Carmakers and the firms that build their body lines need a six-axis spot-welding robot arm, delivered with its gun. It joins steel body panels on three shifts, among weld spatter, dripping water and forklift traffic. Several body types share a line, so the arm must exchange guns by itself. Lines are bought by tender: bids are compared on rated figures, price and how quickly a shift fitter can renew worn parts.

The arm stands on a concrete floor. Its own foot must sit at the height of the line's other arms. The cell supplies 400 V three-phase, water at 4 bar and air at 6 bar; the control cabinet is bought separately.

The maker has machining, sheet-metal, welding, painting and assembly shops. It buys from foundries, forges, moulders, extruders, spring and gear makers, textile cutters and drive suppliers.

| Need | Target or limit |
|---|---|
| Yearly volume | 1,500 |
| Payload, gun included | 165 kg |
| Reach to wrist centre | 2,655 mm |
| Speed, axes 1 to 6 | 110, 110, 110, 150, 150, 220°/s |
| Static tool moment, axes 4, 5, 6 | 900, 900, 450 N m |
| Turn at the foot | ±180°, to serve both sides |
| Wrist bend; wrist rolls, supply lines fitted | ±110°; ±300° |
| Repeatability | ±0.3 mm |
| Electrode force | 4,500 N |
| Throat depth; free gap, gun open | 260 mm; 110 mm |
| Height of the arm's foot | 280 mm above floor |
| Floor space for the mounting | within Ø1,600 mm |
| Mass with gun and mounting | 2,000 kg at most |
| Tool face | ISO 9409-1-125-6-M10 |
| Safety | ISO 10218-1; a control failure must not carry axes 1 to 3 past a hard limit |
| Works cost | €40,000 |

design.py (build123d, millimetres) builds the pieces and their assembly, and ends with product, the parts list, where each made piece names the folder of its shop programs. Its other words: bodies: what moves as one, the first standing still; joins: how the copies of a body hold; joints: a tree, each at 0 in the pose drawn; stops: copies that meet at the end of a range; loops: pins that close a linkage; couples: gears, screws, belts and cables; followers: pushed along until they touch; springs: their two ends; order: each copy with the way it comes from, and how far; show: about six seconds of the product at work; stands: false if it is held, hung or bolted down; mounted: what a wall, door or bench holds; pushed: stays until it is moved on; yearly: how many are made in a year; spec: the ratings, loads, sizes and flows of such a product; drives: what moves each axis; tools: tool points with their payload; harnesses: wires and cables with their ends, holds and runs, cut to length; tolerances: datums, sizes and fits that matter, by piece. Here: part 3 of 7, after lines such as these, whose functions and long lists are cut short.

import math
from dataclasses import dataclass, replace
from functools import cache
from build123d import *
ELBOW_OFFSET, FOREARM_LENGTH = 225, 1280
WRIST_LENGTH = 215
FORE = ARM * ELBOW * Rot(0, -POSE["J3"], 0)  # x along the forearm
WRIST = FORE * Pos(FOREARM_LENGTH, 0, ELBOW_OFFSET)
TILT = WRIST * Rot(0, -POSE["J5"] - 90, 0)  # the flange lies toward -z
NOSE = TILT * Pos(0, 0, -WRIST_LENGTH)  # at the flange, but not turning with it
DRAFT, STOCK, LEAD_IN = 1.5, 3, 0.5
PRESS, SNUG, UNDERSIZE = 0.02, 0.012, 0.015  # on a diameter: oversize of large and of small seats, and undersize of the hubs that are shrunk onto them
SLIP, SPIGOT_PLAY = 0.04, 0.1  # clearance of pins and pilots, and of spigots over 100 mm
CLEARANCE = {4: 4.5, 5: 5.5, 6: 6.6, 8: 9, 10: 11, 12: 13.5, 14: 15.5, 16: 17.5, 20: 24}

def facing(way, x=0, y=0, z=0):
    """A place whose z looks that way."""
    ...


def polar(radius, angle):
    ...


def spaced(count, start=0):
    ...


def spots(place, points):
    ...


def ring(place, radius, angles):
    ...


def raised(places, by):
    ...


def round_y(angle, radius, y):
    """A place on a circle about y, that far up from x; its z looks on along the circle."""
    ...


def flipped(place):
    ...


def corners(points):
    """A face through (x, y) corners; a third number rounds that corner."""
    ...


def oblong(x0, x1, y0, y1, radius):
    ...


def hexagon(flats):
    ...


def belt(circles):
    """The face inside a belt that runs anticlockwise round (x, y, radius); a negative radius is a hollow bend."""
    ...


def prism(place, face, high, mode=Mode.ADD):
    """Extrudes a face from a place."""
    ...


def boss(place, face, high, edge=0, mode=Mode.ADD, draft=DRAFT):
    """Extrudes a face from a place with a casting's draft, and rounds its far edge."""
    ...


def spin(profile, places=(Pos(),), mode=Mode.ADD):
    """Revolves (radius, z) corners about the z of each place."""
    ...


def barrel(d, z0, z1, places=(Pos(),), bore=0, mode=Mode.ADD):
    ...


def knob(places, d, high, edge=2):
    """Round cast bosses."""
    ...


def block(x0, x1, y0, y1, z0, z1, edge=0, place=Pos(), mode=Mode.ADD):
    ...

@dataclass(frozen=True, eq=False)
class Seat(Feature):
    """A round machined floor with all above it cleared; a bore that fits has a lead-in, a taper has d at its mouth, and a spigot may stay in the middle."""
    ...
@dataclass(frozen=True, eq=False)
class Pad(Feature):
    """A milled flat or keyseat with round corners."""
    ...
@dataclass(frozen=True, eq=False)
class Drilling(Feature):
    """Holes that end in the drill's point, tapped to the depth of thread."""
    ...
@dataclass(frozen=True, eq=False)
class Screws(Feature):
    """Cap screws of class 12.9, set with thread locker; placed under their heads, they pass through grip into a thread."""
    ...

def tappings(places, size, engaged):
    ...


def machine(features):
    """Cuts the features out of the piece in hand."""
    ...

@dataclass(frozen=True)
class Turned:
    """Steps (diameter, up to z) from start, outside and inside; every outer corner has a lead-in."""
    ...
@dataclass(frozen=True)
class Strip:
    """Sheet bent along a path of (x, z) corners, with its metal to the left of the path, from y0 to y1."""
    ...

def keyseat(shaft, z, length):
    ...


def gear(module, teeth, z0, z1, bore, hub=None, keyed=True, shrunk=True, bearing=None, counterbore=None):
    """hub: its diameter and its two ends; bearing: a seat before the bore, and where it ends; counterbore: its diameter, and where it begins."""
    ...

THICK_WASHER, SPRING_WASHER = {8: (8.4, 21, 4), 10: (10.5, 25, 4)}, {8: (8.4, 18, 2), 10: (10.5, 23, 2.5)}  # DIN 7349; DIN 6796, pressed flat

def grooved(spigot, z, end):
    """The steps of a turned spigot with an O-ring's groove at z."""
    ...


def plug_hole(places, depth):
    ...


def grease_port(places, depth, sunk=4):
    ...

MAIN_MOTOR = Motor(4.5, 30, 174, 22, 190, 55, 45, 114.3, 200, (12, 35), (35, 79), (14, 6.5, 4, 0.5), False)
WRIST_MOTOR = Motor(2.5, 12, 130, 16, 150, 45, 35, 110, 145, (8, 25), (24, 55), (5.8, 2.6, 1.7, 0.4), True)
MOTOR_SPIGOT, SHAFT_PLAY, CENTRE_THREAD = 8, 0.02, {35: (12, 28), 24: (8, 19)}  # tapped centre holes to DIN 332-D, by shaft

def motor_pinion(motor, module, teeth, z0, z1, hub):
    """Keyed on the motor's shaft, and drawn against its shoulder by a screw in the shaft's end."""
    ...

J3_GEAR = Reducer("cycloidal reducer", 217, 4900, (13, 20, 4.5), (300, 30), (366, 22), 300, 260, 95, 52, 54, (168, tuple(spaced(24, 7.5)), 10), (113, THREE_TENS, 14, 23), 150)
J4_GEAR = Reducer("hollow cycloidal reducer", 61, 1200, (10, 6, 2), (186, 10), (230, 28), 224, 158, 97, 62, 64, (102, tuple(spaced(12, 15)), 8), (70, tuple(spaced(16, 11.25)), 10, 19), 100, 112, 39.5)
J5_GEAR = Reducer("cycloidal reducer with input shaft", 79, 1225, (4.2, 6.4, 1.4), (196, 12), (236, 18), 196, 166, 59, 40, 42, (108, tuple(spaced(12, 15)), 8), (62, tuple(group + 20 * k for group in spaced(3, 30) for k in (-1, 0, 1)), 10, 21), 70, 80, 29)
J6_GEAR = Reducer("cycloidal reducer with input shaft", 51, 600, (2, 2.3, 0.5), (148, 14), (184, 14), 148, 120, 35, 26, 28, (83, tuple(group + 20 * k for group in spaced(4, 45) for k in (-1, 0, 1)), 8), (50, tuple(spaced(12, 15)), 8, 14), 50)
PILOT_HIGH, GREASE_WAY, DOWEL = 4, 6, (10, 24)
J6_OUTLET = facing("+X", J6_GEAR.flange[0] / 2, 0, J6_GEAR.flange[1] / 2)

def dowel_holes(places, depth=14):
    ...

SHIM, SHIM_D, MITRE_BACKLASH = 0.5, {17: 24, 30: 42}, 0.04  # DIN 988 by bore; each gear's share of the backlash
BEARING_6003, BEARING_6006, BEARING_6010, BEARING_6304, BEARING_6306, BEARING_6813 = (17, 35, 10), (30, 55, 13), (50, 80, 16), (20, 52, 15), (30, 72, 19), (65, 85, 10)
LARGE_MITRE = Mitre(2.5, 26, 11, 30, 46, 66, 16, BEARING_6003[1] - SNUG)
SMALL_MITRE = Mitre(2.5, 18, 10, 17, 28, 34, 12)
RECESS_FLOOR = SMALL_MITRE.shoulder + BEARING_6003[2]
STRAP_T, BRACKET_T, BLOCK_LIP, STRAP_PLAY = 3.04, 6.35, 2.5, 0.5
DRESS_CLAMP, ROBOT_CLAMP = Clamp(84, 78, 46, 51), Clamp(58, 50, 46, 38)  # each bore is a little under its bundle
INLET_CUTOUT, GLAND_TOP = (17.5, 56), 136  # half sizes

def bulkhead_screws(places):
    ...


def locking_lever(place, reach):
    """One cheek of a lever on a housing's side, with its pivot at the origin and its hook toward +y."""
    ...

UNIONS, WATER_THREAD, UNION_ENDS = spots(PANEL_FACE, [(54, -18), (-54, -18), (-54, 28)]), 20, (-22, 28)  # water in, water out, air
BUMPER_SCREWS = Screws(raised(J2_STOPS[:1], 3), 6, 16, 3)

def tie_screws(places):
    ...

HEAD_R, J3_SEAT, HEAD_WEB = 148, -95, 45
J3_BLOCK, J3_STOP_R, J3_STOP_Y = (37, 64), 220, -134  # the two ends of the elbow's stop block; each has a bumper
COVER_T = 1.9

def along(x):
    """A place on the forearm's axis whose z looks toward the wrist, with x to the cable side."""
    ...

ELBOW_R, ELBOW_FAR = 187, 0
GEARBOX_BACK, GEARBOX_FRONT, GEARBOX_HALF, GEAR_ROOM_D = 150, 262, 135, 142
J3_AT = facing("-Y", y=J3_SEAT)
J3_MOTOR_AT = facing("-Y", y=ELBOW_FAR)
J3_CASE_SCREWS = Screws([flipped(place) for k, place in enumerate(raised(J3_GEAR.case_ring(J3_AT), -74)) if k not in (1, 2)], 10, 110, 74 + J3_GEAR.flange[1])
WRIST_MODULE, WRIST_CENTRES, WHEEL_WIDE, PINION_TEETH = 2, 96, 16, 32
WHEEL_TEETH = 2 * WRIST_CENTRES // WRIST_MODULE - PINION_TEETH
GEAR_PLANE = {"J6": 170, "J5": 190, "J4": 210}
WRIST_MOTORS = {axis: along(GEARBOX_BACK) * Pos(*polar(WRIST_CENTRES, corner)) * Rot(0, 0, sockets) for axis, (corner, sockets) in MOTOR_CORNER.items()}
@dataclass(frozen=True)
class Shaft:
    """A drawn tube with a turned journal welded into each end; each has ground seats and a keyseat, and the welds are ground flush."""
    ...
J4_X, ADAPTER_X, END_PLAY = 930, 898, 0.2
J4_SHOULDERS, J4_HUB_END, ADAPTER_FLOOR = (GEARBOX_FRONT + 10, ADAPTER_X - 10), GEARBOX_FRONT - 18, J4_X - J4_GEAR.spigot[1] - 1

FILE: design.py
J5_SHOULDERS = (GEAR_PLANE["J4"] + BEARING_6006[2], FOREARM_LENGTH - LARGE_MITRE.shoulder - BEARING_6306[2])
J6_SHOULDERS = (GEAR_PLANE["J6"] + WHEEL_WIDE + 1, FOREARM_LENGTH - RECESS_FLOOR)
J4_END_D, J4_SEAT_D, SEAL_TRACK, J5_SEAT_D, J6_SEAT_D, J6_TUBE_D = 47, BEARING_6010[0] + SNUG, 49.95, LARGE_MITRE.bore + SNUG, SMALL_MITRE.bore + SNUG, 19.05
J4_STEPS = (
    (J4_END_D + PRESS, J4_HUB_END), (SEAL_TRACK, J4_SHOULDERS[0] - BEARING_6010[2] - 1), (J4_SEAT_D, J4_SHOULDERS[0]), (57.15, J4_SHOULDERS[1]),
    (J4_SEAT_D, J4_SHOULDERS[1] + BEARING_6010[2] + 1), (SEAL_TRACK, ADAPTER_FLOOR), (J4_END_D - SHAFT_PLAY, J4_X + 26),
)
J5_STEPS = ((J5_SEAT_D, J5_SHOULDERS[0]), (34.925, J5_SHOULDERS[1]), (J5_SEAT_D, FOREARM_LENGTH - LARGE_MITRE.key_from + 2))
J6_STEPS = ((J6_SEAT_D, J6_SHOULDERS[0]), (J6_TUBE_D, J6_SHOULDERS[1]), (J6_SEAT_D, FOREARM_LENGTH - SMALL_MITRE.key_from + 2))
J4_SHAFT = Shaft(Turned(J5_SHOULDERS[0] + 1, J4_STEPS, ((38, J4_STEPS[-1][1]),)), ((J4_END_D, J4_HUB_END - 10, 16), (J4_END_D, J4_X + 8, 28)), 0, 47.625)
J5_SHAFT = Shaft(Turned(GEAR_PLANE["J5"] - 1, J5_STEPS, ((21, J5_STEPS[-1][1]),)), tuple((LARGE_MITRE.bore, x, LARGE_MITRE.key) for x in (GEAR_PLANE["J5"] + 9, FOREARM_LENGTH - LARGE_MITRE.key_at)), 180, 28.575)
J6_SHAFT = Shaft(Turned(GEARBOX_BACK + 7, J6_STEPS, lead=0.6), tuple((SMALL_MITRE.bore, x, SMALL_MITRE.key) for x in (GEAR_PLANE["J6"] + 8, FOREARM_LENGTH - SMALL_MITRE.key_at)), 0, 15.875)
SHAFTS = {"J4": J4_SHAFT, "J5": J5_SHAFT, "J6": J6_SHAFT}
WHEEL_HUB = {"J6": (26, -3, WHEEL_WIDE + 1), "J5": (40, -1, GEAR_PLANE["J4"] - GEAR_PLANE["J5"]), "J4": (66, 0, J4_HUB_END - GEAR_PLANE["J4"])}
WHEELS = {axis: gear(WRIST_MODULE, WHEEL_TEETH, 0, WHEEL_WIDE, SHAFTS[axis].keys[0][0], hub, bearing=(BEARING_6006[1], BEARING_6006[2] + 1) if axis == "J4" else None) for axis, hub in WHEEL_HUB.items()}
PINIONS = {axis: motor_pinion(WRIST_MOTOR, WRIST_MODULE, PINION_TEETH, x - GEARBOX_BACK - 1, x - GEARBOX_BACK + WHEEL_WIDE + 1, 42) for axis, x in GEAR_PLANE.items()}

FOREARM_FLANGE_T, FOREARM_SPIGOT, FOREARM_CIRCLE, FOREARM_WASHER = 22, 112, 230, (13, 24, 3)
FOREARM_SCREWS = Screws(ring(along(GEARBOX_FRONT + FOREARM_FLANGE_T + FOREARM_WASHER[2]), FOREARM_CIRCLE / 2, spaced(12)), 12, 45, FOREARM_FLANGE_T + FOREARM_WASHER[2])
FOREARM_DOWELS = [*ring(along(GEARBOX_FRONT), FOREARM_CIRCLE / 2, [195]), *ring(along(ADAPTER_X), 86, [0])]
PLATE_SPIGOT, PLATE_GROOVE, GEAR_ROOM_FLOOR = 148, GEARBOX_FRONT - 9, 19
SHAFT_SEALS = {"Gearbox seal": (72, 8, J4_HUB_END + 1), "Adapter seal": (70, 7, ADAPTER_FLOOR - 10)}  # outside, width, place; they keep the forearm dry
BEARING_PLATE = Turned(J4_HUB_END, (*grooved(PLATE_SPIGOT, PLATE_GROOVE, GEARBOX_FRONT), (FOREARM_SPIGOT - SPIGOT_PLAY, J4_SHOULDERS[0])), ((72, J4_HUB_END + 9), (69, J4_SHOULDERS[0] - BEARING_6010[2]), (BEARING_6010[1], J4_SHOULDERS[0])), 1)

POST_TOP, POSTS = 448, [(x, side * y) for x, y in ((167, 13), (245, 100)) for side in (-1, 1)]  # the deck stands on a pillar and a cross wall
DECK = [(146, -40, 12), (208, -120), (208, -176, 12), (286, -300), (318, -300, 7), (340, -269), (270, -110, 40), (270, 122, 12), (220, 122, 12), (146, 40, 12)]
# The dress bracket is welded to the deck's nose, and wraps round the clamp and the bend behind it
DRESS_BRACKET = Strip(4.76, ((362, -150), (362, -238), (318, -300), (282, -300)), 0, 168)  # its path is seen from above, and its y runs downward
DRESS_BRACKET_AT = Location(Plane((0, 0, 472), (1, 0, 0), (0, 1, 0)))
DRESS_BRACKET_LEGS = [  # the outline of each leg, along it and downward
    [(0, 74), (64, 52), (96, 52), (96, 168), (64, 168), (0, 151)],
    [(-8, 52), (13, 52), (46, 18), (84, 18), (84, 126), (62, 126), (23, 136), (23, 168), (-8, 168)],
    [(-8, 18), (17, 18), (31, 0), (36, 0), (36, 118), (17, 126), (-8, 126)],
]
DECK_SCREWS = Screws([Pos(x, y, POST_TOP + BRACKET_T + 6) for x, y in POSTS], 10, 30, BRACKET_T + 6)
ELBOW_DRESS_CLAMP = facing("-Z", 272, -222, POST_TOP) * Rot(0, 0, -125)
ELBOW_ROBOT_CLAMP = facing("-Y", 200, -GEARBOX_HALF - 3, 278) * Rot(0, 0, -35)
USER_SOCKETS = [facing("+X", GEARBOX_FRONT - 6, y, z) * Rot(0, 0, 90) for y, z in ((-52, 30), (-44, -22))]
USER_SOCKET_SCREWS = Screws([spot for place in USER_SOCKETS for spot in spots(place, [(x, y, 5) for x in (-35, 35) for y in (-16, 16)])], 4, 16, 5)  # size 6B
USER_CUTOUT, USER_INSERT, USER_GLAND_TOP = (52, 35, 20), 8, 116  # the robot's cables reach the sockets' backs through the lightening pocket
# The two halves of the dress are plugged together on a plate beside the wrist motors
JUNCTION_AT, JUNCTION = facing("+Y", y=GEARBOX_HALF + 3, z=302), Strip(4.76, ((30, 165), (30, 0), (236, 0)), -80, 80)
JUNCTION_FOOT = JUNCTION_AT * Pos(205, 0)
JUNCTION_SCREWS = Screws(spots(JUNCTION_FOOT, [(x, y, JUNCTION.thick) for x in (-18, 18) for y in (-20, 20)]), 6, 12, JUNCTION.thick)
JUNCTION_SOCKET_AT = JUNCTION_AT * facing("+X", JUNCTION.path[0][0] + JUNCTION.thick, 0, 84)
JUNCTION_SOCKET_SCREWS = bulkhead_screws([JUNCTION_SOCKET_AT])
JUNCTION_UNIONS = spots(JUNCTION_SOCKET_AT, [(-56, y) for y in (-42, 0, 42)])  # water in, water out, air
J3_STOPS = [flipped(round_y(J3_BLOCK[0], J3_STOP_R, J3_STOP_Y)), round_y(J3_BLOCK[1], J3_STOP_R, J3_STOP_Y)]
J3_BUMPER_SCREWS = replace(BUMPER_SCREWS, places=raised(J3_STOPS, BUMPER_SCREWS.grip))
ELBOW_COVER_AT, ELBOW_COVER = facing("-Y", y=J3_SEAT + 1), [(157, 104, 2), (186, 48, 4), (236, 48, 4), (236, 117, 4), (158, 117, 2)]
ELBOW_COVER_SCREWS = Screws(spots(ELBOW_COVER_AT, [(x, 109, COVER_T) for x in (167, 225)]), 5, 10, COVER_T)
ELBOW_TIE_BRACKET = Location(Plane((205, GEARBOX_HALF + 3 + STRAP_T, 125), (0, 0, 1), (0, -1, 0)))
ELBOW_TIE_SCREWS = replace(tie_screws([ELBOW_TIE_BRACKET]), length=12)
ELBOW_TIE_HOLES = [Drilling([facing("+Y", 216, -76, z) for z in (-20, 55)], 9, 22), Drilling([facing("+X", 259, y, 415) for y in (-40, 40)], 9, 16), Drilling([flipped(place) for place in ring(J3_AT * Pos(0, 0, -91), 168, (90, 150, 210, 270))], 9, 95)]
ELBOW_PLUGS = [facing("+Y", 200, GEARBOX_HALF - 4, ELBOW_OFFSET), facing("+Y", 200, GEARBOX_HALF - 4, ELBOW_OFFSET - 26), *ring(facing("+Y", y=ELBOW_FAR - 5), 122, (90, 180))]

ELBOW_HOUSING_WORK = [
    Seat([J3_AT], 372),
    Seat(raised([J3_AT], -J3_GEAR.spigot[1] - 1), J3_GEAR.spigot[0], J3_GEAR.spigot[1] + 1, fit=True),
    Pad([flipped(J3_MOTOR_AT)], 190, 190),
    Seat(raised([flipped(J3_MOTOR_AT)], -34), MAIN_MOTOR.spigot, 34, fit=True),
    J3_CASE_SCREWS.sunk(20),
    replace(J3_CASE_SCREWS, grip=74).clear(),
    MAIN_MOTOR.screws(J3_MOTOR_AT).tapped(),
    Seat([along(GEARBOX_FRONT)], 272),
    Seat([along(BEARING_PLATE.start)], PLATE_SPIGOT, 18, fit=True),
    Seat([along(GEARBOX_BACK + GEAR_ROOM_FLOOR)], GEAR_ROOM_D, 6),
    Seat([along(GEARBOX_BACK + 6)], BEARING_6003[1], GEAR_ROOM_FLOOR - 6, fit=True),
    FOREARM_SCREWS.tapped(),
    dowel_holes(FOREARM_DOWELS[:1]),
    Pad([flipped(place) for place in WRIST_MOTORS.values()], 120, 120),
    Seat([flipped(place * Pos(0, 0, MOTOR_SPIGOT + 1)) for place in WRIST_MOTORS.values()], WRIST_MOTOR.spigot, MOTOR_SPIGOT + 1, fit=True),
    *(WRIST_MOTOR.screws(place).tapped() for place in WRIST_MOTORS.values()),
    Pad([flipped(ELBOW_TIE_BRACKET * Pos(22, 0, STRAP_T))], 66, 76),
    ELBOW_TIE_SCREWS.tapped(),
    *ELBOW_TIE_HOLES,
    DECK_SCREWS.tapped(),
    Seat([ELBOW_ROBOT_CLAMP], 116),
    ROBOT_CLAMP.screws(ELBOW_ROBOT_CLAMP).tapped(),
    Pad([facing("+X", GEARBOX_FRONT - 6, -48, 4)], 124, 112, 8),
    Pad(raised(USER_SOCKETS, -USER_CUTOUT[2]), *USER_CUTOUT, corner=5),
    USER_SOCKET_SCREWS.tapped(),
    Pad([JUNCTION_FOOT], 66, 76),
    JUNCTION_SCREWS.tapped(),
    J3_BUMPER_SCREWS.tapped(),
    *grease_port(ELBOW_PLUGS[:2], 24, 6),
    *grease_port(ELBOW_PLUGS[2:], 30),
]

@cache
def elbow_housing_casting():
    half = GEARBOX_HALF
    with BuildPart() as casting:
        boss(facing("+Y", y=J3_SEAT + 1), belt([(0, 0, ELBOW_R), (150, -180, 20), (GEARBOX_FRONT - 22, -180, 20), (GEARBOX_FRONT - 22, 44, 20)]), ELBOW_FAR - J3_SEAT - 5, 8)
        knob(raised([J3_AT], -4), 366, 4 + STOCK)
        boss(facing("+Y", y=ELBOW_FAR - 8), oblong(-85, 85, -85, 85, 12), 8 + STOCK, 2)
        boss(flipped(along(GEARBOX_FRONT - 2)), corners([(half + 2, half + 2, 24), (-half - 2, half + 2, 24), (-half - 2, -half - 2, 24), (half + 2, -half - 2, 132)]), GEARBOX_FRONT - GEARBOX_BACK - 3, draft=1)
        knob([along(GEARBOX_FRONT - 6)], 262, 6 + STOCK)
        for place in WRIST_MOTORS.values():
            boss(flipped(place) * Pos(0, 0, -4), oblong(-58.5, 58.5, -58.5, 58.5, 9), 4 + STOCK)
        for pillar in ((154, 180, -27, 27), (232, 258, -113, -87), (232, 258, 87, 113)):
            prism(Pos(0, 0, ELBOW_OFFSET + half - 10), oblong(*pillar, 5), POST_TOP - ELBOW_OFFSET - half + 10)
        block(246, 258, -100, 100, ELBOW_OFFSET + half - 10, POST_TOP - 6)
        for place in (flipped(ELBOW_TIE_BRACKET * Pos(22, 0, STRAP_T)), JUNCTION_FOOT):
            boss(place * Pos(0, 0, -8), oblong(-27, 27, -32, 32, 10), 8 + STOCK, 2)
        boss(ELBOW_ROBOT_CLAMP * Pos(0, 0, -10), oblong(-52, 52, -17, 17, 12), 10 + STOCK, 2)
        boss(facing("-Y", y=J3_SEAT + 40), corners([(*polar(J3_STOP_R + out, J3_BLOCK[n]), 4) for out, n in ((-24, 0), (28, 0), (28, 1), (-24, 1))]), 106, 3, draft=0)
        spin([(0, STOCK), (147, STOCK), (145, -68, 8), (53, -68), (53, -100), (0, -100)], [J3_AT], Mode.SUBTRACT)
        boss(flipped(along(GEARBOX_FRONT - 32)), corners([(half - 18, half - 18, 16), (18 - half, half - 18, 16), (18 - half, 18 - half, 16), (half - 18, 18 - half, 112)]), 58, 6, Mode.SUBTRACT)
        barrel(GEAR_ROOM_D + 1, GEAR_ROOM_FLOOR + STOCK, 120, [along(GEARBOX_BACK)], mode=Mode.SUBTRACT)
        for axis, place in WRIST_MOTORS.items():
            barrel(WRIST_MODULE * (PINION_TEETH + 6), -STOCK, PINIONS["J4"].z1 + 2, [place], mode=Mode.SUBTRACT)
        boss(facing("-Y", y=ELBOW_FAR), corners([(117, 108, 6), (146, 66, 5), (146, 176, 6), (74, 178, 6), (118, 138)]), 76, 3, Mode.SUBTRACT)
        boss(facing("-Y", y=ELBOW_FAR), corners([(166, -100, 8), (240, -44, 10), (240, 74, 10), (166, 74, 10), (188, 10), (184, -40)]), 76, 5, Mode.SUBTRACT)  # lightening pocket
    return casting.part


def make_elbow_housing():
    with BuildPart() as housing:
        add(elbow_housing_casting())
        machine([*ELBOW_HOUSING_WORK, ELBOW_COVER_SCREWS.tapped()])
    return housing.part


def make_elbow_cover():
    with BuildPart() as cover:
        prism(Pos(), corners(ELBOW_COVER), COVER_T)
        machine([ELBOW_COVER_SCREWS.clear().on(ELBOW_COVER_AT)])
    return cover.part


def make_bearing_plate():
    with BuildPart() as plate:
        BEARING_PLATE.revolve()
    return plate.part


@cache
def make_shaft(shaft):
    with BuildPart() as drive:
        barrel(*shaft.tube, bore=shaft.tube_bore)
    return drive.part


@cache
def make_journal(shaft, end):
    with BuildPart() as journal:
        shaft.journals[end].revolve()
        machine([shaft.work[end]])
    return journal.part


ELBOW_DECK_WORK = [DECK_SCREWS.clear(), DRESS_CLAMP.screws(ELBOW_DRESS_CLAMP).tapped(BRACKET_T)]


def make_elbow_deck():
    """Carries the retractor, and the dress clamp under its nose."""
    with BuildPart() as deck:
        prism(Pos(0, 0, POST_TOP), corners(DECK), BRACKET_T)
        machine(ELBOW_DECK_WORK)
    return deck.part


def make_dress_bracket():
    with BuildPart() as bracket:
        DRESS_BRACKET.fold()
        with BuildPart(mode=Mode.INTERSECT):
            for (start, _, way), outline in zip(DRESS_BRACKET.legs(), DRESS_BRACKET_LEGS):
                prism(Location(Plane((start.X, 0, start.Y), (way.X, 0, way.Y), (-way.Y, 0, way.X)).offset(-8)), corners(outline), 20)
    return bracket.part


JUNCTION_PLATE_WORK = [JUNCTION_SOCKET_SCREWS.tapped(JUNCTION.thick).on(JUNCTION_AT)]


def make_junction_plate():
    (bend, _), _, (foot, _) = JUNCTION.path
    with BuildPart() as plate:
        JUNCTION.fold()
        for side in (-1, 1):
            prism(Pos(), corners([(bend + 30, side * JUNCTION.y1), (foot - 60, side * 32, 40), (foot, side * 32), (foot, side * JUNCTION.y1)]), JUNCTION.thick, Mode.SUBTRACT)
        window = Pad(raised([JUNCTION_SOCKET_AT], -JUNCTION.thick), *(2 * half for half in INLET_CUTOUT), JUNCTION.thick, 3)
        machine([feature.on(JUNCTION_AT) for feature in (window, Drilling(JUNCTION_UNIONS, WATER_THREAD + 1, JUNCTION.thick + 1), JUNCTION_SCREWS.clear())] + JUNCTION_PLATE_WORK)
    return plate.part


@cache
def make_user_socket():
    """A bulkhead housing of size 6B with its insert and locking lever."""
    with BuildPart() as socket:
        prism(Pos(), oblong(-40, 40, -21.5, 21.5, 4), 5)
        prism(Pos(0, 0, -USER_INSERT), oblong(-22, 22, -14, 14, 3), USER_INSERT)
        prism(Pos(), oblong(-29, 29, -20, 20, 4), 29)
        for side in (-1, 1):
            locking_lever(Location(Plane((0, side * 20, 20), (-side, 0, 0), (0, side, 0))), 22)
        machine([replace(USER_SOCKET_SCREWS, places=USER_SOCKET_SCREWS.places[:4]).clear().on(USER_SOCKETS[0])])
    return socket.part


@cache
def make_user_plug():
    with BuildPart() as plug:
        boss(Pos(0, 0, 29), oblong(-29, 29, -19.5, 19.5, 5), 57, 3, draft=1)
        prism(Pos(0, 0, 86), hexagon(27), 12)
        Turned(84, ((22, USER_GLAND_TOP),), lead=2).revolve()
    return plug.part


# ---------------------------------------------------------------- forearm and J4

FOREARM_R, FOREARM_BORE_R, FOREARM_NECK = 69, 53, FOREARM_CIRCLE - FOREARM_WASHER[1] - 2
FOREARM_OUTLINE = [  # radius, distance from J3
    (131 + STOCK, GEARBOX_FRONT - STOCK), (131 + STOCK, GEARBOX_FRONT + FOREARM_FLANGE_T + 2), (96, GEARBOX_FRONT + FOREARM_FLANGE_T + 6, 10), (75, 308, 24), (74, 322, 4), (78, 331, 8), (FOREARM_R, 346, 14),
    (FOREARM_R, 802, 14), (76, 818, 10), (70, 832, 10), (72, 854, 34), (113, 892, 6), (114, ADAPTER_X + STOCK),
]
FOREARM_BOSSES = [facing("-Y", 0, -86, x) for x in (414, 582, 750)]
J4_AT = along(J4_X)
ADAPTER = Turned(J4_SHOULDERS[1], ((FOREARM_SPIGOT - SPIGOT_PLAY, ADAPTER_X), (228, J4_X)), ((BEARING_6010[1], J4_SHOULDERS[1] + BEARING_6010[2] + END_PLAY), (70, ADAPTER_FLOOR), (J4_GEAR.spigot[0], J4_X)))
ADAPTER_SCREWS = Screws(ring(along(ADAPTER_X + 12.5), 72, spaced(16, 11.25)), 8, 30, 12.5)  # their holes are blind, and flange sealant keeps the grease out of the joint
J4_INLET, J4_INLET_R = along(ADAPTER_FLOOR - 10) * facing("-X", -114), 52
J4_CASE_SCREWS = Screws(raised(J4_GEAR.case_ring(J4_AT), 84), 8, 100, 84)
FOREARM_WORK = [
    Seat([facing("-Z", z=GEARBOX_FRONT)], 280),
    Seat([facing("-Z", z=GEARBOX_FRONT + 11)], FOREARM_SPIGOT, 11, fit=True),
    Seat([Pos(0, 0, ADAPTER_X)], 240),
    Seat([Pos(0, 0, ADAPTER_X - 11)], FOREARM_SPIGOT, 11, fit=True),
    Seat([Pos(0, 0, GEARBOX_FRONT - 1)], 290, 30, spigot=262),
    Seat([Pos(0, 0, GEARBOX_FRONT + FOREARM_FLANGE_T)], 280, 6, spigot=FOREARM_NECK),
    dowel_holes([flipped(FOREARM_DOWELS[0]), FOREARM_DOWELS[1]]).on(along(0)),
    FOREARM_SCREWS.clear().on(along(0)),
    ADAPTER_SCREWS.tapped().on(along(0)),
    tappings(FOREARM_BOSSES, 10, 15),
]


@cache
def forearm_casting():
    with BuildPart() as casting:
        spin([(FOREARM_BORE_R, GEARBOX_FRONT - STOCK), *FOREARM_OUTLINE, (FOREARM_BORE_R, ADAPTER_X + STOCK)])
        spin([(0, -26), (24, -26), (14, 0, 3), (0, 0)], FOREARM_BOSSES)
    return casting.part


def make_forearm():
    with BuildPart() as forearm:
        add(forearm_casting())
        machine(FOREARM_WORK)
    return forearm.part


J4_ADAPTER_WORK = [feature.on(along(0)) for feature in (
    J4_CASE_SCREWS.tapped(J4_X - ADAPTER_X),
    ADAPTER_SCREWS.sunk(9),
    ADAPTER_SCREWS.clear(),
    Drilling([along(ADAPTER_FLOOR) * Pos(-J4_INLET_R, 0)], GREASE_WAY, 11),
    plug_hole([J4_INLET], 114 - J4_INLET_R + 4),
    dowel_holes([flipped(FOREARM_DOWELS[1])]),
)]


def make_j4_adapter():
    with BuildPart() as adapter:
        ADAPTER.revolve()
        machine(J4_ADAPTER_WORK)
    return adapter.part


# ---------------------------------------------------------------- wrist; the origin is where J4, J5 and J6 meet

WRIST_BACK = J4_X + J4_GEAR.face - FOREARM_LENGTH
J4_OUTPUT_AT = Pos(-FOREARM_LENGTH, 0, -ELBOW_OFFSET) * J4_AT
WRIST_FLANGE_T, WRIST_CORE = 14, 67
WRIST_SCREWS = J4_GEAR.carrier_screws(J4_OUTPUT_AT, WRIST_FLANGE_T, 30)
NECK_ROWS = [(WRIST_BACK + 10, 58, 58), (-215, 59, 60), (-180, 60, 60), (-140, 60, 57), (-105, 60, 53), (-70, 60, 48), (-30, 58, 47)]  # along the forearm: half width, half height
KNUCKLE_R, KNUCKLE_SIDE, J5_SEAT = 59, -61, 78
STAY_LUG_T, STAY_T = 12, 6.35  # the stay of the conduit's guide stands on a lug of the neck's flange
STAY_AT = Location(Plane.YZ.offset(WRIST_BACK + WRIST_FLANGE_T))
STAY_LUG = [(-8, 80), (60, 60), (60, 116, 12), (-8, 116, 12)]
STAY_SCREWS = Screws(spots(STAY_AT, [(y, 104, STAY_T) for y in (7, 45)]), 8, 20, STAY_T)
J5_AT = facing("+Y", y=J5_SEAT)
J5_CASE_SCREWS = Screws(raised(J5_GEAR.case_ring(J5_AT), J5_GEAR.flange[1]), 8, 35, J5_GEAR.flange[1])
CROSS_BEARING_Y, SUPPORT_Y, CROSS_GEAR_Y = 40, 72, 85  # from the middle toward the gear case
CASE_IN, CASE_OUT, COVER_OUT, CASE_R = -64, -104, -125, 69
CROSS_GEAR = gear(2, 50, 0, 16, 17, (26, 0, -CASE_OUT - CROSS_GEAR_Y))
CROSS_CENTRES = CROSS_GEAR.module * CROSS_GEAR.teeth
CROSS_SHAFT = Turned(SMALL_MITRE.key_from - 2, ((J6_SEAT_D, SMALL_MITRE.shoulder), (BEARING_6304[0] + SNUG, CROSS_BEARING_Y + BEARING_6304[2]), (27, CROSS_GEAR_Y), (J6_SEAT_D, BEARING_6003[2] - CASE_OUT)), lead=0.3)
CROSS_SHAFT_WORK = [keyseat(17, SMALL_MITRE.key_at, SMALL_MITRE.key), keyseat(17, CROSS_GEAR_Y + 9, SMALL_MITRE.key)]
J4_PILOT_X = J4_X + J4_GEAR.face + PILOT_HIGH
THRUST_TUBE = Turned(J4_PILOT_X - 8, ((J4_GEAR.bore - 0.1, J4_PILOT_X), (BEARING_6306[1] - 0.1, J5_SHOULDERS[1] - SHIM)), ((60, J5_SHOULDERS[1] - SHIM),))  # backs the J5 shaft's bearing against the mitres' thrust
MITRE_WAY, TILT_SEAL = 49, (BEARING_6813[0], 80, 7)  # the bore through which a small mitre gear goes in; the lip seal before the support bearing
# Fresh grease drives the old through each reducer: J4 from the adapter to the neck, J5 from the knuckle to the cheek, J6 from the cover to its own case
J4_OUTLET, J5_INLET = facing("-Z", -205, 0, -60.5), facing("+X", KNUCKLE_R + 2, 14)

WRIST_BODY_WORK = [
    Seat([facing("-X", WRIST_BACK)], 200),
    Seat([facing("-X", WRIST_BACK + PILOT_HIGH + 1)], J4_GEAR.pilot, PILOT_HIGH + 1, fit=True),
    Seat([facing("-X", -12)], 70, 90, fit=True, lead=0),
    Seat([facing("-X", -LARGE_MITRE.shoulder)], BEARING_6306[1], 36, fit=True, lead=0),
    WRIST_SCREWS.clear(),
    Seat([J5_AT], 250),
    Seat(raised([J5_AT], -J5_GEAR.spigot[1] - 1), J5_GEAR.spigot[0], J5_GEAR.spigot[1] + 1, fit=True),
    Seat([facing("+Y", y=-37)], 74, 37 + J5_SEAT - J5_GEAR.spigot[1] - 1),
    J5_CASE_SCREWS.tapped(30),
    Seat([facing("-Y", y=-SUPPORT_Y - BEARING_6813[2])], 90),
    Seat([facing("-Y", y=KNUCKLE_SIDE - 1)], 116, 21, spigot=BEARING_6813[0] + PRESS),
    Seat([facing("-Y", y=-CROSS_BEARING_Y)], BEARING_6304[1], SUPPORT_Y + BEARING_6813[2] - CROSS_BEARING_Y, fit=True),
    Seat([facing("-Y", y=-36)], MITRE_WAY, CROSS_BEARING_Y - 36),
    STAY_SCREWS.tapped(STAY_LUG_T),
    plug_hole([J4_OUTLET], 20),
    plug_hole([J5_INLET], 26),
]


@cache
def wrist_body_casting():
    with BuildPart() as casting:
        for x, wide, high in NECK_ROWS:
            with BuildSketch(Plane.YZ.offset(x)):
                Ellipse(wide, high)
        loft()
        spin([(0, -STOCK), (92, -STOCK), (92, WRIST_FLANGE_T, 3), (0, WRIST_FLANGE_T)], [facing("+X", WRIST_BACK)])
        spin([(0, -SUPPORT_Y - 13), (36, -SUPPORT_Y - 13), (37, KNUCKLE_SIDE), (KNUCKLE_R, KNUCKLE_SIDE, 6), (KNUCKLE_R + 2.5, 36, 10), (120, 52, 5), (120, J5_SEAT + STOCK), (0, J5_SEAT + STOCK)], [facing("+Y")])
        prism(STAY_AT * Pos(0, 0, -STAY_LUG_T), corners(STAY_LUG), STAY_LUG_T)
        spin([(0, -90), (19, -90), (19, -32), (32, -32, 8), (33, J5_SEAT - 10), (94, J5_SEAT - 10), (95, J5_SEAT + 5), (0, J5_SEAT + 5)], [facing("+Y")], Mode.SUBTRACT)
        spin([(0, 10), (WRIST_CORE / 2, 10), (WRIST_CORE / 2, 86), (43, 112), (43, 5 - WRIST_BACK), (0, 5 - WRIST_BACK)], [facing("-X")], Mode.SUBTRACT)
    return casting.part


def make_wrist_body():
    with BuildPart() as wrist:
        add(wrist_body_casting())
        machine(WRIST_BODY_WORK)
    return wrist.part


def make_neck_pad():
    with BuildPart() as pad:
        block(-170, -134, -14, 14, -61, -52, 1)
        add(wrist_body_casting(), mode=Mode.SUBTRACT)
    return pad.part


FLANGE_T = 14
J6_SEAT = WRIST_LENGTH - FLANGE_T - J6_GEAR.face
J6_AT = facing("-Z", z=-J6_SEAT)
J6_CASE_SCREWS = Screws(raised(J6_GEAR.case_ring(J6_AT), J6_GEAR.flange[1]), 8, 25, J6_GEAR.flange[1])
CHEEK_Y, TILT_CHEEK_T, TILT_CHEEK_R, BRIDGE_TOP, CHEEK_ROW = J5_SEAT + J5_GEAR.face, 23, 86, -126, -146
CROSS_AXES = [Pos(), Pos(0, 0, -CROSS_CENTRES)]
COVER_GASKET_T = 0.5  # of gasket paper, which does not give: the cover backs both cross shafts
CASE_FACE, GEAR_CASE_FLOOR = CASE_OUT + COVER_GASKET_T, -SUPPORT_Y - BEARING_6813[2] - 1
COVER_DOWEL, COVER_DOWELS = (6, 20), [facing("-Y", way * 59, CASE_FACE, way * 18 - CROSS_CENTRES / 2) for way in (-1, 1)]
COVER_GASKET_AT = facing("-Y", y=CASE_FACE)
COVER_SCREWS = Screws([facing("-Y", way * x, COVER_OUT + 6, z) for way in (-1, 1) for x, z in ((41, 45), (57, -CROSS_CENTRES / 2), (45, -CROSS_CENTRES - 41))], 6, 25, CASE_FACE - COVER_OUT - 6)
COVER_PLUGS = [facing("-Y", x, COVER_OUT + 2, 6) for x in (-35, 35)]
J5_CARRIER_SCREWS = J5_GEAR.carrier_screws(J5_AT, 12, 30)
CHEEK_SCREWS = Screws([facing("+Y", x, CHEEK_Y + 12, CHEEK_ROW) for x in (-68, -41, 0, 41, 68)], 16, 40, 12)
CHEEK_DOWELS = [facing("+Y", x, CHEEK_Y, CHEEK_ROW) for x in (-20.5, 20.5)]
J5_OUTLET = facing("+Y", y=CHEEK_Y + TILT_CHEEK_T - 2)


def on_cross_axes(way, y):
    return [axis * facing(way, y=y) for axis in CROSS_AXES]


def gear_case_outline(radius=CASE_R):
    return belt([(0, 0, radius), (0, -CROSS_CENTRES, radius)])


TILT_HOUSING_WORK = [
    Pad([facing("-Y", 0, CASE_FACE, -CROSS_CENTRES / 2)], 150, 250, STOCK + 2),
    Seat(on_cross_axes("-Y", GEAR_CASE_FLOOR), 108, GEAR_CASE_FLOOR - CASE_OUT),
    Seat([facing("-Y", y=-SUPPORT_Y)], BEARING_6813[1] - PRESS, BEARING_6813[2] + 1, fit=True),
    Seat([facing("-Y", y=CASE_IN + 1)], TILT_SEAL[1], SUPPORT_Y + CASE_IN + 1, fit=True, lead=0.5),
    Seat(on_cross_axes("-Y", -CROSS_BEARING_Y)[1:], BEARING_6304[1], SUPPORT_Y + BEARING_6813[2] + 1 - CROSS_BEARING_Y, fit=True),
    Seat(on_cross_axes("-Y", 0)[1:], MITRE_WAY, CROSS_BEARING_Y),
    COVER_SCREWS.tapped(),
    Drilling(COVER_DOWELS, COVER_DOWEL[0], 14, reamed=True),
    Seat([J6_AT], 200, 8),
    Seat(raised([J6_AT], -J6_GEAR.spigot[1] - 1), J6_GEAR.spigot[0], J6_GEAR.spigot[1] + 1, fit=True),
    Seat([facing("-Z", z=-CROSS_CENTRES - 6)], MITRE_WAY + 1, J6_SEAT - J6_GEAR.spigot[1] - CROSS_CENTRES - 7),
    J6_CASE_SCREWS.tapped(),
    Pad([facing("+Y", 0, CHEEK_Y, CHEEK_ROW)], 196, 60),
    CHEEK_SCREWS.tapped(),
    dowel_holes(CHEEK_DOWELS),
]


@cache
def tilt_housing_casting():
    """Parted in the plane of the J5 and J6 axes."""
    parting = Location(Plane.YZ)
    with BuildPart() as casting:
        boss(facing("-Y", y=CASE_IN), gear_case_outline(CASE_R + 1), CASE_IN - CASE_FACE + STOCK)
        boss(parting, oblong(COVER_OUT, CASE_IN, -200, 100, 5), 80, mode=Mode.INTERSECT)
        boss(parting, oblong(66, CHEEK_Y + STOCK, -J6_SEAT + 1, BRIDGE_TOP, 6), TILT_CHEEK_R, 3, draft=1)
        boss(parting, oblong(-74, 76, -J6_SEAT + 2, -140, 6), 68, 3)
        boss(parting, oblong(-74, 0, -150, -CROSS_CENTRES - 10, 6), 24, 3)
        mirror(about=Plane.YZ)
        spin([(0, CASE_IN - 4), (33.5, CASE_IN - 4), (32.5, 31, 12), (0, 34)], on_cross_axes("+Y", 0)[1:])
        spin([(0, -J6_SEAT - STOCK), (92, -J6_SEAT - STOCK), (91.5, -144, 3), (36, -128, 10), (31, -CROSS_CENTRES - 4), (0, -CROSS_CENTRES - 4)])
        spin([(0, STOCK), (51, STOCK, 5), (52, 25), (0, 25)], on_cross_axes("-Y", GEAR_CASE_FLOOR), Mode.SUBTRACT)
        barrel(38, 4, 90, on_cross_axes("-Y", 0)[1:], mode=Mode.SUBTRACT)
        barrel(40, CROSS_CENTRES + 10 - J6_SEAT, STOCK, [J6_AT], mode=Mode.SUBTRACT)
    return casting.part


def make_tilt_housing():
    with BuildPart() as housing:
        add(tilt_housing_casting())
        machine(TILT_HOUSING_WORK)
    return housing.part


WRIST_COVER_WORK = [
    Pad([facing("+Y", 0, CASE_OUT, -CROSS_CENTRES / 2)], 150, 250),
    Seat(on_cross_axes("+Y", CASE_OUT - BEARING_6003[2] - END_PLAY / 4), BEARING_6003[1], BEARING_6003[2] + END_PLAY / 4, fit=True),
    Seat(on_cross_axes("+Y", CASE_OUT - BEARING_6003[2] - 2), 28, 2),
    Drilling([flipped(place) for place in raised(COVER_DOWELS, CASE_FACE - CASE_OUT)], COVER_DOWEL[0], 10, reamed=True),
    COVER_SCREWS.sunk(7),
    COVER_SCREWS.clear(),
    *grease_port(COVER_PLUGS, 22),
]


@cache
def wrist_cover_casting():
    with BuildPart() as casting:
        boss(facing("-Y", y=CASE_OUT + STOCK), gear_case_outline(), CASE_OUT + STOCK - COVER_OUT, 4)
    return casting.part


def make_wrist_cover():
    with BuildPart() as cover:
        add(wrist_cover_casting())
        machine(WRIST_COVER_WORK)
    return cover.part


COVER_GASKET_OUTLINE = [(x, y, CASE_R - 1) for x, y in ((-CASE_R, -CASE_R - CROSS_CENTRES), (CASE_R, -CASE_R - CROSS_CENTRES), (CASE_R, CASE_R), (-CASE_R, CASE_R))]
COVER_GASKET_HOLES = [(place.position.X, place.position.Z, d) for places, d in ((CROSS_AXES, 92), (COVER_SCREWS.places + COVER_DOWELS, CLEARANCE[6])) for place in places]


def make_cover_gasket():
    with BuildPart() as gasket:
        prism(Pos(), corners(COVER_GASKET_OUTLINE), COVER_GASKET_T)
        for x, y, d in COVER_GASKET_HOLES:
            barrel(d, 0, COVER_GASKET_T, [Pos(x, y)], mode=Mode.SUBTRACT)
    return gasket.part


TILT_CHEEK_WORK = [
    Pad([facing("-Y", 0, CHEEK_Y, -40)], 190, 270),
    Seat([facing("-Y", y=CHEEK_Y + PILOT_HIGH + 1)], J5_GEAR.pilot, PILOT_HIGH + 1, fit=True),
    dowel_holes([flipped(place) for place in CHEEK_DOWELS], TILT_CHEEK_T + 2),
    *grease_port([J5_OUTLET], TILT_CHEEK_T - 4),
    *(feature for screws in (J5_CARRIER_SCREWS, CHEEK_SCREWS) for feature in (screws.sunk(12), screws.clear())),
]


@cache
def tilt_cheek_casting():
    with BuildPart() as casting:
        boss(facing("+Y", y=CHEEK_Y - STOCK), belt([(0, 0, TILT_CHEEK_R), (TILT_CHEEK_R - 10, J6_SEAT - 10, 10), (10 - TILT_CHEEK_R, J6_SEAT - 10, 10)]), TILT_CHEEK_T + STOCK, 5)
    return casting.part


def make_tilt_cheek():
    with BuildPart() as cheek:
        add(tilt_cheek_casting())
        machine(TILT_CHEEK_WORK)
    return cheek.part


# Tool flange to ISO 9409-1-125-6-M10: 160 h8 rim, 80 H7 pilot, 10 H7 dowel hole.
J6_OUTPUT_AT = facing("-Z", z=WRIST_LENGTH - J6_SEAT)
TOOL_PILOT = 80
TOOL_FLANGE = Turned(0, ((160 - SLIP, FLANGE_T),), ((TOOL_PILOT, 8), (J6_GEAR.pilot, FLANGE_T)))
J6_CARRIER_SCREWS = J6_GEAR.carrier_screws(J6_OUTPUT_AT, 5, 16)
INSULATOR_T, TOOL_CIRCLE = 10, 125
INSULATOR = Turned(-INSULATOR_T, ((160, 0), (TOOL_PILOT - SPIGOT_PLAY, 6)), ((TOOL_PILOT, 5 - INSULATOR_T), (50, 6)))
CHANGER_SCREWS = Screws(ring(facing("-Z", z=-INSULATOR_T - 17), TOOL_CIRCLE / 2, spaced(6)), 10, 40, INSULATOR_T + 17)
CHANGER_WASHER = THICK_WASHER[10]  # it spreads the preload over the insulating bush's flange
CHANGER_BUSHES = replace(CHANGER_SCREWS, places=raised(CHANGER_SCREWS.places, -CHANGER_WASHER[2]), grip=CHANGER_SCREWS.grip - CHANGER_WASHER[2])
TOOL_DOWEL = (10, 30)
TOOL_DOWEL_AT = facing("-Z", *polar(TOOL_CIRCLE / 2, 30))
TOOL_FLANGE_WORK = [J6_CARRIER_SCREWS.sunk(10), J6_CARRIER_SCREWS.clear(), CHANGER_SCREWS.tapped(FLANGE_T), Drilling([TOOL_DOWEL_AT], TOOL_DOWEL[0], FLANGE_T + 2, reamed=True)]
INSULATOR_WORK = [Drilling(raised(CHANGER_SCREWS.places, -17), CHANGER_SCREWS.size + 3, INSULATOR_T + 1), Drilling(raised([TOOL_DOWEL_AT], INSULATOR_T), 10.2, INSULATOR_T + 1)]


def make_tool_flange():
    with BuildPart() as flange:
        TOOL_FLANGE.revolve()
        machine(TOOL_FLANGE_WORK)
    return flange.part


def make_insulating_disc():
    with BuildPart() as disc:
        INSULATOR.revolve()
        machine(INSULATOR_WORK)
    return disc.part


# ---------------------------------------------------------------- dress pack hardware

CONDUIT_D, TRAY_FLOOR_T = 78, 6
RETRACTOR_FLOOR, RETRACTOR_SPLIT, RETRACTOR_TAIL, RETRACTOR_TOP = POST_TOP + BRACKET_T, 500, 548, 563
LANE_NEAR, LANE_FAR, LANE_Z, MOUTH_Z, RETRACTOR_MOUTH = -66, 226, 502, 512, 545
FIXED_END, FIXED_END_LONG = facing("-X", 162, LANE_FAR, LANE_Z), 24  # it grips the conduit's fixed end, from which the lines leave by an opening in the far side
LATCHES = [facing("-Y", -156, -130, RETRACTOR_SPLIT - 18), facing("-Y", 494, LANE_NEAR - 60, MOUTH_Z + 14), Pos(-310, 40, RETRACTOR_SPLIT - 18) * Rot(0, 0, -90) * facing("-Y")]
CONDUIT_WAY = [(625, -56, 485), (760, -47, 433), (1043, -192, 328), (1202, -306, 299), (1349, -380, 227), (1400, -392, 135)]  # from the retractor to the wrist
RINGS = [Location(Plane(at, z_dir=heading)) for at, heading in (((886, -85, 376), (0.82, -0.46, -0.32)), ((1043, -192, 330), (0.78, -0.6, -0.16)), ((1202, -306, 301), (0.82, -0.53, -0.2)), ((1349, -380, 229), (0.72, -0.18, -0.67)))]
# Each wrist axis has a stretch of its own. The first ring is a clamp that turns with the neck, so J4 winds the conduit on the forearm, clear of the wrist, and the retractor pays out;
# J5 folds the bow between this guide and the holder on the tilt housing; and the lines pass J6 through the changer's swivel
PROTECTORS, GUIDE_AT = RINGS[1:], WRIST.inverse() * FORE * RINGS[0]
STAY_Z, GUIDE_FOOT_X = 148, -380
STAY = Strip(STAY_T, ((GUIDE_FOOT_X - 18, STAY_Z), (-276, STAY_Z), (STAY_AT.position.X, 121), (STAY_AT.position.X, 90)), -30, 59)  # it slopes away under the supply module, which J5 brings near
STAY_OUTLINE = [(GUIDE_FOOT_X - 18, -28, 6), (-362, -28, 20), (-290, -7, 20), (-225, -7), (-225, 59), (-290, 59, 20), (-362, 26, 20), (GUIDE_FOOT_X - 18, 26, 6)]  # from above
GUIDE_SCREWS = Screws(spots(Pos(), [(GUIDE_FOOT_X, y, STAY_Z + STAY_T) for y in (-12, 10)]), 8, 20, STAY_T)
STEM_X, STEM_Z, STEM_D, HOLDER_Y, HOLDER_LEAN, HOLDER_END = 20, -4, 34, -352, 16, -15
HOLDER_AT = Pos(STEM_X + 120, HOLDER_Y, STEM_Z) * Rot(HOLDER_LEAN, 0, 0) * Pos(0, 0, -5)
COLLAR_Z, COLLAR_SLIT = (27, 45), Rot(0, 0, 70)  # it grips the rim of the J6 reducer's case
COLLAR_SCREW = Screws([COLLAR_SLIT * facing("-Y", 114, -14, sum(COLLAR_Z) / 2)], 8, 25, 15)
CHANGER_D, TORQUE_TAB, TORQUE_TAB_T = 200, Rot(0, 0, 115), 3  # the tab keeps the swivel's ring from turning, and is thin enough to follow its run-out
SWIVEL_SCREW = Screws([TORQUE_TAB * facing("+X", CHANGER_D / 2 + TORQUE_TAB_T, 0, -16)], 8, 16, TORQUE_TAB_T)


def retractor_outline(wall=0, tail=-310):
    round_end = (150 if tail < -200 else 60) - wall
    return corners([(tail + wall, -130 + wall, round_end), (470 - wall, -130 + wall, 30), (470 - wall, -2 - wall, 30), (380 - wall, 10 - wall, 60), (190 - wall, LANE_FAR + 64 - wall, 60), (tail + wall, LANE_FAR + 64 - wall, round_end)])


def retractor_openings():
    barrel(112, 430, 480, [facing("+X", 0, LANE_NEAR, MOUTH_Z)], mode=Mode.SUBTRACT)
    block(FIXED_END.position.X + FIXED_END_LONG, 320, LANE_FAR - 40, LANE_FAR + 66, RETRACTOR_FLOOR - 20, LANE_Z + 36, 12, mode=Mode.SUBTRACT)


def make_retractor_tray():
    with BuildPart() as tray:
        for wall, floor, mode in ((0, 0, Mode.ADD), (5, TRAY_FLOOR_T, Mode.SUBTRACT)):
            boss(facing("-Z", z=RETRACTOR_SPLIT), retractor_outline(wall).mirror(Plane.XZ), RETRACTOR_SPLIT - RETRACTOR_FLOOR - floor, 16 - wall, mode)
        for below in (4, 24):  # stiffening ribs
            block(-130, 110, -134, -127, RETRACTOR_SPLIT - below - 8, RETRACTOR_SPLIT - below, 2)
        for x in (394, 422):
            block(x - 3, x + 3, -134, -126, RETRACTOR_SPLIT - 34, RETRACTOR_SPLIT - 2, 2)
        retractor_openings()
        machine([DECK_SCREWS.clear()])
    return tray.part

def make_retractor_lid():
    split = Pos(0, 0, RETRACTOR_SPLIT)
    with BuildPart() as lid:
        boss(split, retractor_outline(1), RETRACTOR_TAIL - RETRACTOR_SPLIT, 26)
        boss(split, retractor_outline(0, -135), RETRACTOR_TOP - RETRACTOR_SPLIT, 22)
        for x in (125, 398):  # saddles of the spring's guide
            prism(facing("-Y", x, LANE_NEAR + 10, RETRACTOR_TOP - 4), corners([(-56, 0), (56, 0), (22, 28, 8), (-22, 28, 8)]), 20)
            block(x - 20, x + 20, LANE_NEAR - 46, LANE_NEAR + 46, RETRACTOR_TOP - 12, RETRACTOR_TOP + 25, 5)
        block(-170, -142, -133, -104, RETRACTOR_SPLIT + 13, RETRACTOR_TAIL - 4, 3)  # the rear latch's catch
        for x in (25, 272):  # hinge blocks
            block(x - 24, x + 24, -135, -120, RETRACTOR_SPLIT, RETRACTOR_SPLIT + 28, 3)
            barrel(7, -1, 2, [facing("-Y", x + aside, -135, RETRACTOR_SPLIT + up) for aside in (-14, 14) for up in (8, 20)])
        boss(split, retractor_outline(6), RETRACTOR_TAIL - RETRACTOR_SPLIT - 4, 22, Mode.SUBTRACT)
        boss(split, retractor_outline(5, -135), RETRACTOR_TOP - RETRACTOR_SPLIT - 5, 17, Mode.SUBTRACT)
        retractor_openings()
        block(430, 480, LANE_NEAR - 56, LANE_NEAR + 56, RETRACTOR_SPLIT, MOUTH_Z, mode=Mode.SUBTRACT)
    return lid.part


def make_retractor_mouth():
    r = CONDUIT_D / 2 + 4
    with BuildPart() as mouth:
        spin([(r + 4, 440), (56, 440), (56, 480), (60, 480), (60, 512, 4), (53, 520), (53, 532), (60, 536), (60, RETRACTOR_MOUTH, 3), (r + 8, RETRACTOR_MOUTH), (r, 525, 20), (r, 450)])
    return mouth.part


def make_retractor_anchor():
    floor = LANE_Z - RETRACTOR_FLOOR - TRAY_FLOOR_T
    with BuildPart() as anchor:
        prism(Pos(0, 0, -FIXED_END_LONG / 2), corners([(-floor, -44), (46, -44, 36), (46, 44, 36), (-floor, 44, 10)]), FIXED_END_LONG)
        Hole(CONDUIT_D / 2)
    return anchor.part


@cache
def make_retractor_latch():
    with BuildPart() as latch:
        block(-11, 11, -30, 30, 0, 3)
        block(-9, 9, -8, 26, 2, 7, 2)
        barrel(7, -11, 11, [facing("+X", 0, -20, 4)])
    return latch.part


@cache
def make_protector():
    """A ball-shaped wear ring on the conduit, with the seam between its halves and their screws' pockets."""
    with BuildPart() as protector:
        Sphere(50)
        Hole(CONDUIT_D / 2 + 1)
        Box(120, 120, 48, mode=Mode.INTERSECT)
        for turn in (Rot(0, 0, 90), Rot(0, 0, 270)):
            block(44, 60, -0.5, 0.5, -30, 30, place=turn, mode=Mode.SUBTRACT)
            barrel(7, 8, 40, [turn * facing("+Y", 45)], mode=Mode.SUBTRACT)
    return protector.part


def make_conduit_guide():
    """A ring like the protectors that grips the conduit, with a foot."""
    with BuildPart() as guide:
        add(GUIDE_AT * make_protector())
        block(GUIDE_FOOT_X - 14, GUIDE_FOOT_X + 14, -60, 22, STAY_Z - 20, STAY_Z, 3)
        barrel(CONDUIT_D + 4, -24, 24, [GUIDE_AT])
        barrel(CONDUIT_D - 1, -60, 60, [GUIDE_AT], mode=Mode.SUBTRACT)
        machine([GUIDE_SCREWS.threads()])
    return guide.part


def make_guide_stay():
    with BuildPart() as stay:
        STAY.fold()
        prism(Pos(), corners(STAY_OUTLINE), STAY_Z + STAY_T + 1, mode=Mode.INTERSECT)
        machine([STAY_SCREWS.clear(), GUIDE_SCREWS.clear()])
    return stay.part


def make_wrist_clamp():
    """The slit collar with its torque tab and tube, and the cross clamp and swivel plate."""
    stem = [facing("-Y", STEM_X, 0, STEM_Z)]
    with BuildPart() as clamp:
        barrel(J6_GEAR.flange[0] + 24, *COLLAR_Z)
        block(96, 126, -14, 14, *COLLAR_Z, place=COLLAR_SLIT)
        block(CHANGER_D / 2, CHANGER_D / 2 + TORQUE_TAB_T, -20, 20, -26, COLLAR_Z[1], place=TORQUE_TAB)
        prism(Pos(STEM_X, 0, COLLAR_Z[0]), corners([(-44, -60), (-23, -140), (23, -140), (44, -60)]), COLLAR_Z[1] - COLLAR_Z[0])
        prism(stem[0] * Pos(0, 0, 106), corners([(-23, -23, 22), (23, -23, 22), (23, COLLAR_Z[0] - STEM_Z), (-23, COLLAR_Z[0] - STEM_Z)]), 34)
        barrel(J6_GEAR.flange[0], *COLLAR_Z, mode=Mode.SUBTRACT)
        block(80, 130, -1, 1, *COLLAR_Z, place=COLLAR_SLIT, mode=Mode.SUBTRACT)
        barrel(14, -2, 14, [NOSE.inverse() * TILT * J6_AT * J6_OUTLET], mode=Mode.SUBTRACT)  # over the grease plug
        machine([replace(COLLAR_SCREW, grip=12).clear(), COLLAR_SCREW.threads(), SWIVEL_SCREW.clear()])
        barrel(STEM_D, 130, 36 - HOLDER_Y, stem, bore=STEM_D - 8)
        barrel(62, -28 - HOLDER_Y, 28 - HOLDER_Y, stem, bore=STEM_D - 1)
        block(STEM_X - 46, STEM_X - 22, HOLDER_Y - 24, HOLDER_Y + 24, STEM_Z - 10, STEM_Z + 10, 3)
        spin([(0, 20), (26, 20), (26, 33), (42, 33), (42, 47), (0, 47)], [facing("+X", STEM_X, HOLDER_Y, STEM_Z)])
    return clamp.part


def make_conduit_holder():
    """The clamp, ball joint and trumpet in which the conduit ends."""
    r = CONDUIT_D / 2
    with BuildPart() as holder:
        spin([(r, HOLDER_END), (50, HOLDER_END), (50, -12), (68, -12, 4), (68, 22, 4), (52, 24), (46, 40), (58, 46, 3), (58, 62, 3), (52, 66), (52, 84), (48, 96), (66, 102, 4), (66, 118, 4), (r + 8, 118), (r, 100)])
        block(-73, -60, -26, 26, -12, 22)
        block(-56, 26, -73, -52, 6, 20, 2)  # the ring's latch
        block(2, 20, -77, -60, -4, 21, 2)
    return holder.part


def make_cable_star():
    """The rubber mouthpiece that keeps the lines off the conduit's cut end."""
    with BuildPart() as star:
        spin([(30, HOLDER_END), (46, HOLDER_END), (46, HOLDER_END - 3), (41, HOLDER_END - 3), (41, HOLDER_END - 13), (46, HOLDER_END - 14), (46, HOLDER_END - 19, 2), (38, HOLDER_END - 19)])
    return star.part


# ---------------------------------------------------------------- tool changer

CHANGER_SPLIT, CHANGER_BOTTOM = -86, -155
SWIVEL_BORE, SWIVEL_Z = 160, (CHANGER_SPLIT + 4, 14)  # the master turns in a ring that stands still and carries the robot's modules
MODULE_Z, MODULE_FACE, CONTACT_FACE, GLAND_LONG = (4, 62), -132, 114, 18  # from each half's underside
HALVES = [Pos(0, 0, CHANGER_SPLIT), Pos(0, 0, CHANGER_BOTTOM)]  # master and tool plate
MODULE_LID = facing("-Y", -102, MODULE_FACE, sum(MODULE_Z) / 2)
WINDOW, WINDOW_DEEP = (-27, 27, -17, 17, 3), 7
MODULE_SCREWS = [
    *spots(MODULE_LID, [(x, y) for x in (-39, 39) for y in (-19, 19)]), *(facing("-Y", x, -112, z) for x in (80, 114) for z in (14, 52)),
    *(facing("+X", CONTACT_FACE, y, z) for y in (-20, 30) for z in (12, 54)), *(facing("-X", -140, y, z) for y in (-36, 51) for z in (12, 54)),
]
MODULE_LAMPS = spots(MODULE_LID, [(x, y, -WINDOW_DEEP) for x, y in ((-19, -9), (-19, -1), (-7, -9), (-7, -1), (5, -9))])
LOCK_SENSORS = [Rot(0, 0, angle) * facing("-Y", 0, -CHANGER_D / 2 - 12, sum(MODULE_Z) / 2) for angle in (-16, 164)]
MASTER_PORTS = {name: HALVES[0] * place for name, place in (
    ("signal", facing("-X", -152, -96, 35)), ("valve", facing("-X", -140, -12, 35)), ("valve air", facing("-X", -140, 24, 35)),
    ("weld", facing("-Y", 97, -117, 33)), ("water in", facing("+X", 124, -93, 18)), ("water out", facing("+X", 124, -93, 48)),
)}
TOOL_PORTS = {"signal": HALVES[1] * facing("-X", -152, -96, 35), **{name: HALVES[1] * facing("+X", x, y, 35) for name, x, y in (("weld", CONTACT_FACE, 5), ("water in", 124, -55), ("water out", 124, -90))}}
BRACKET_TOP_T, BRACKET_CHEEK_T, WEB_T, BRACKET_HALF, BRACKET_DEEP = 24, 19.05, 14.5, 92, 130  # top and web are faced after welding
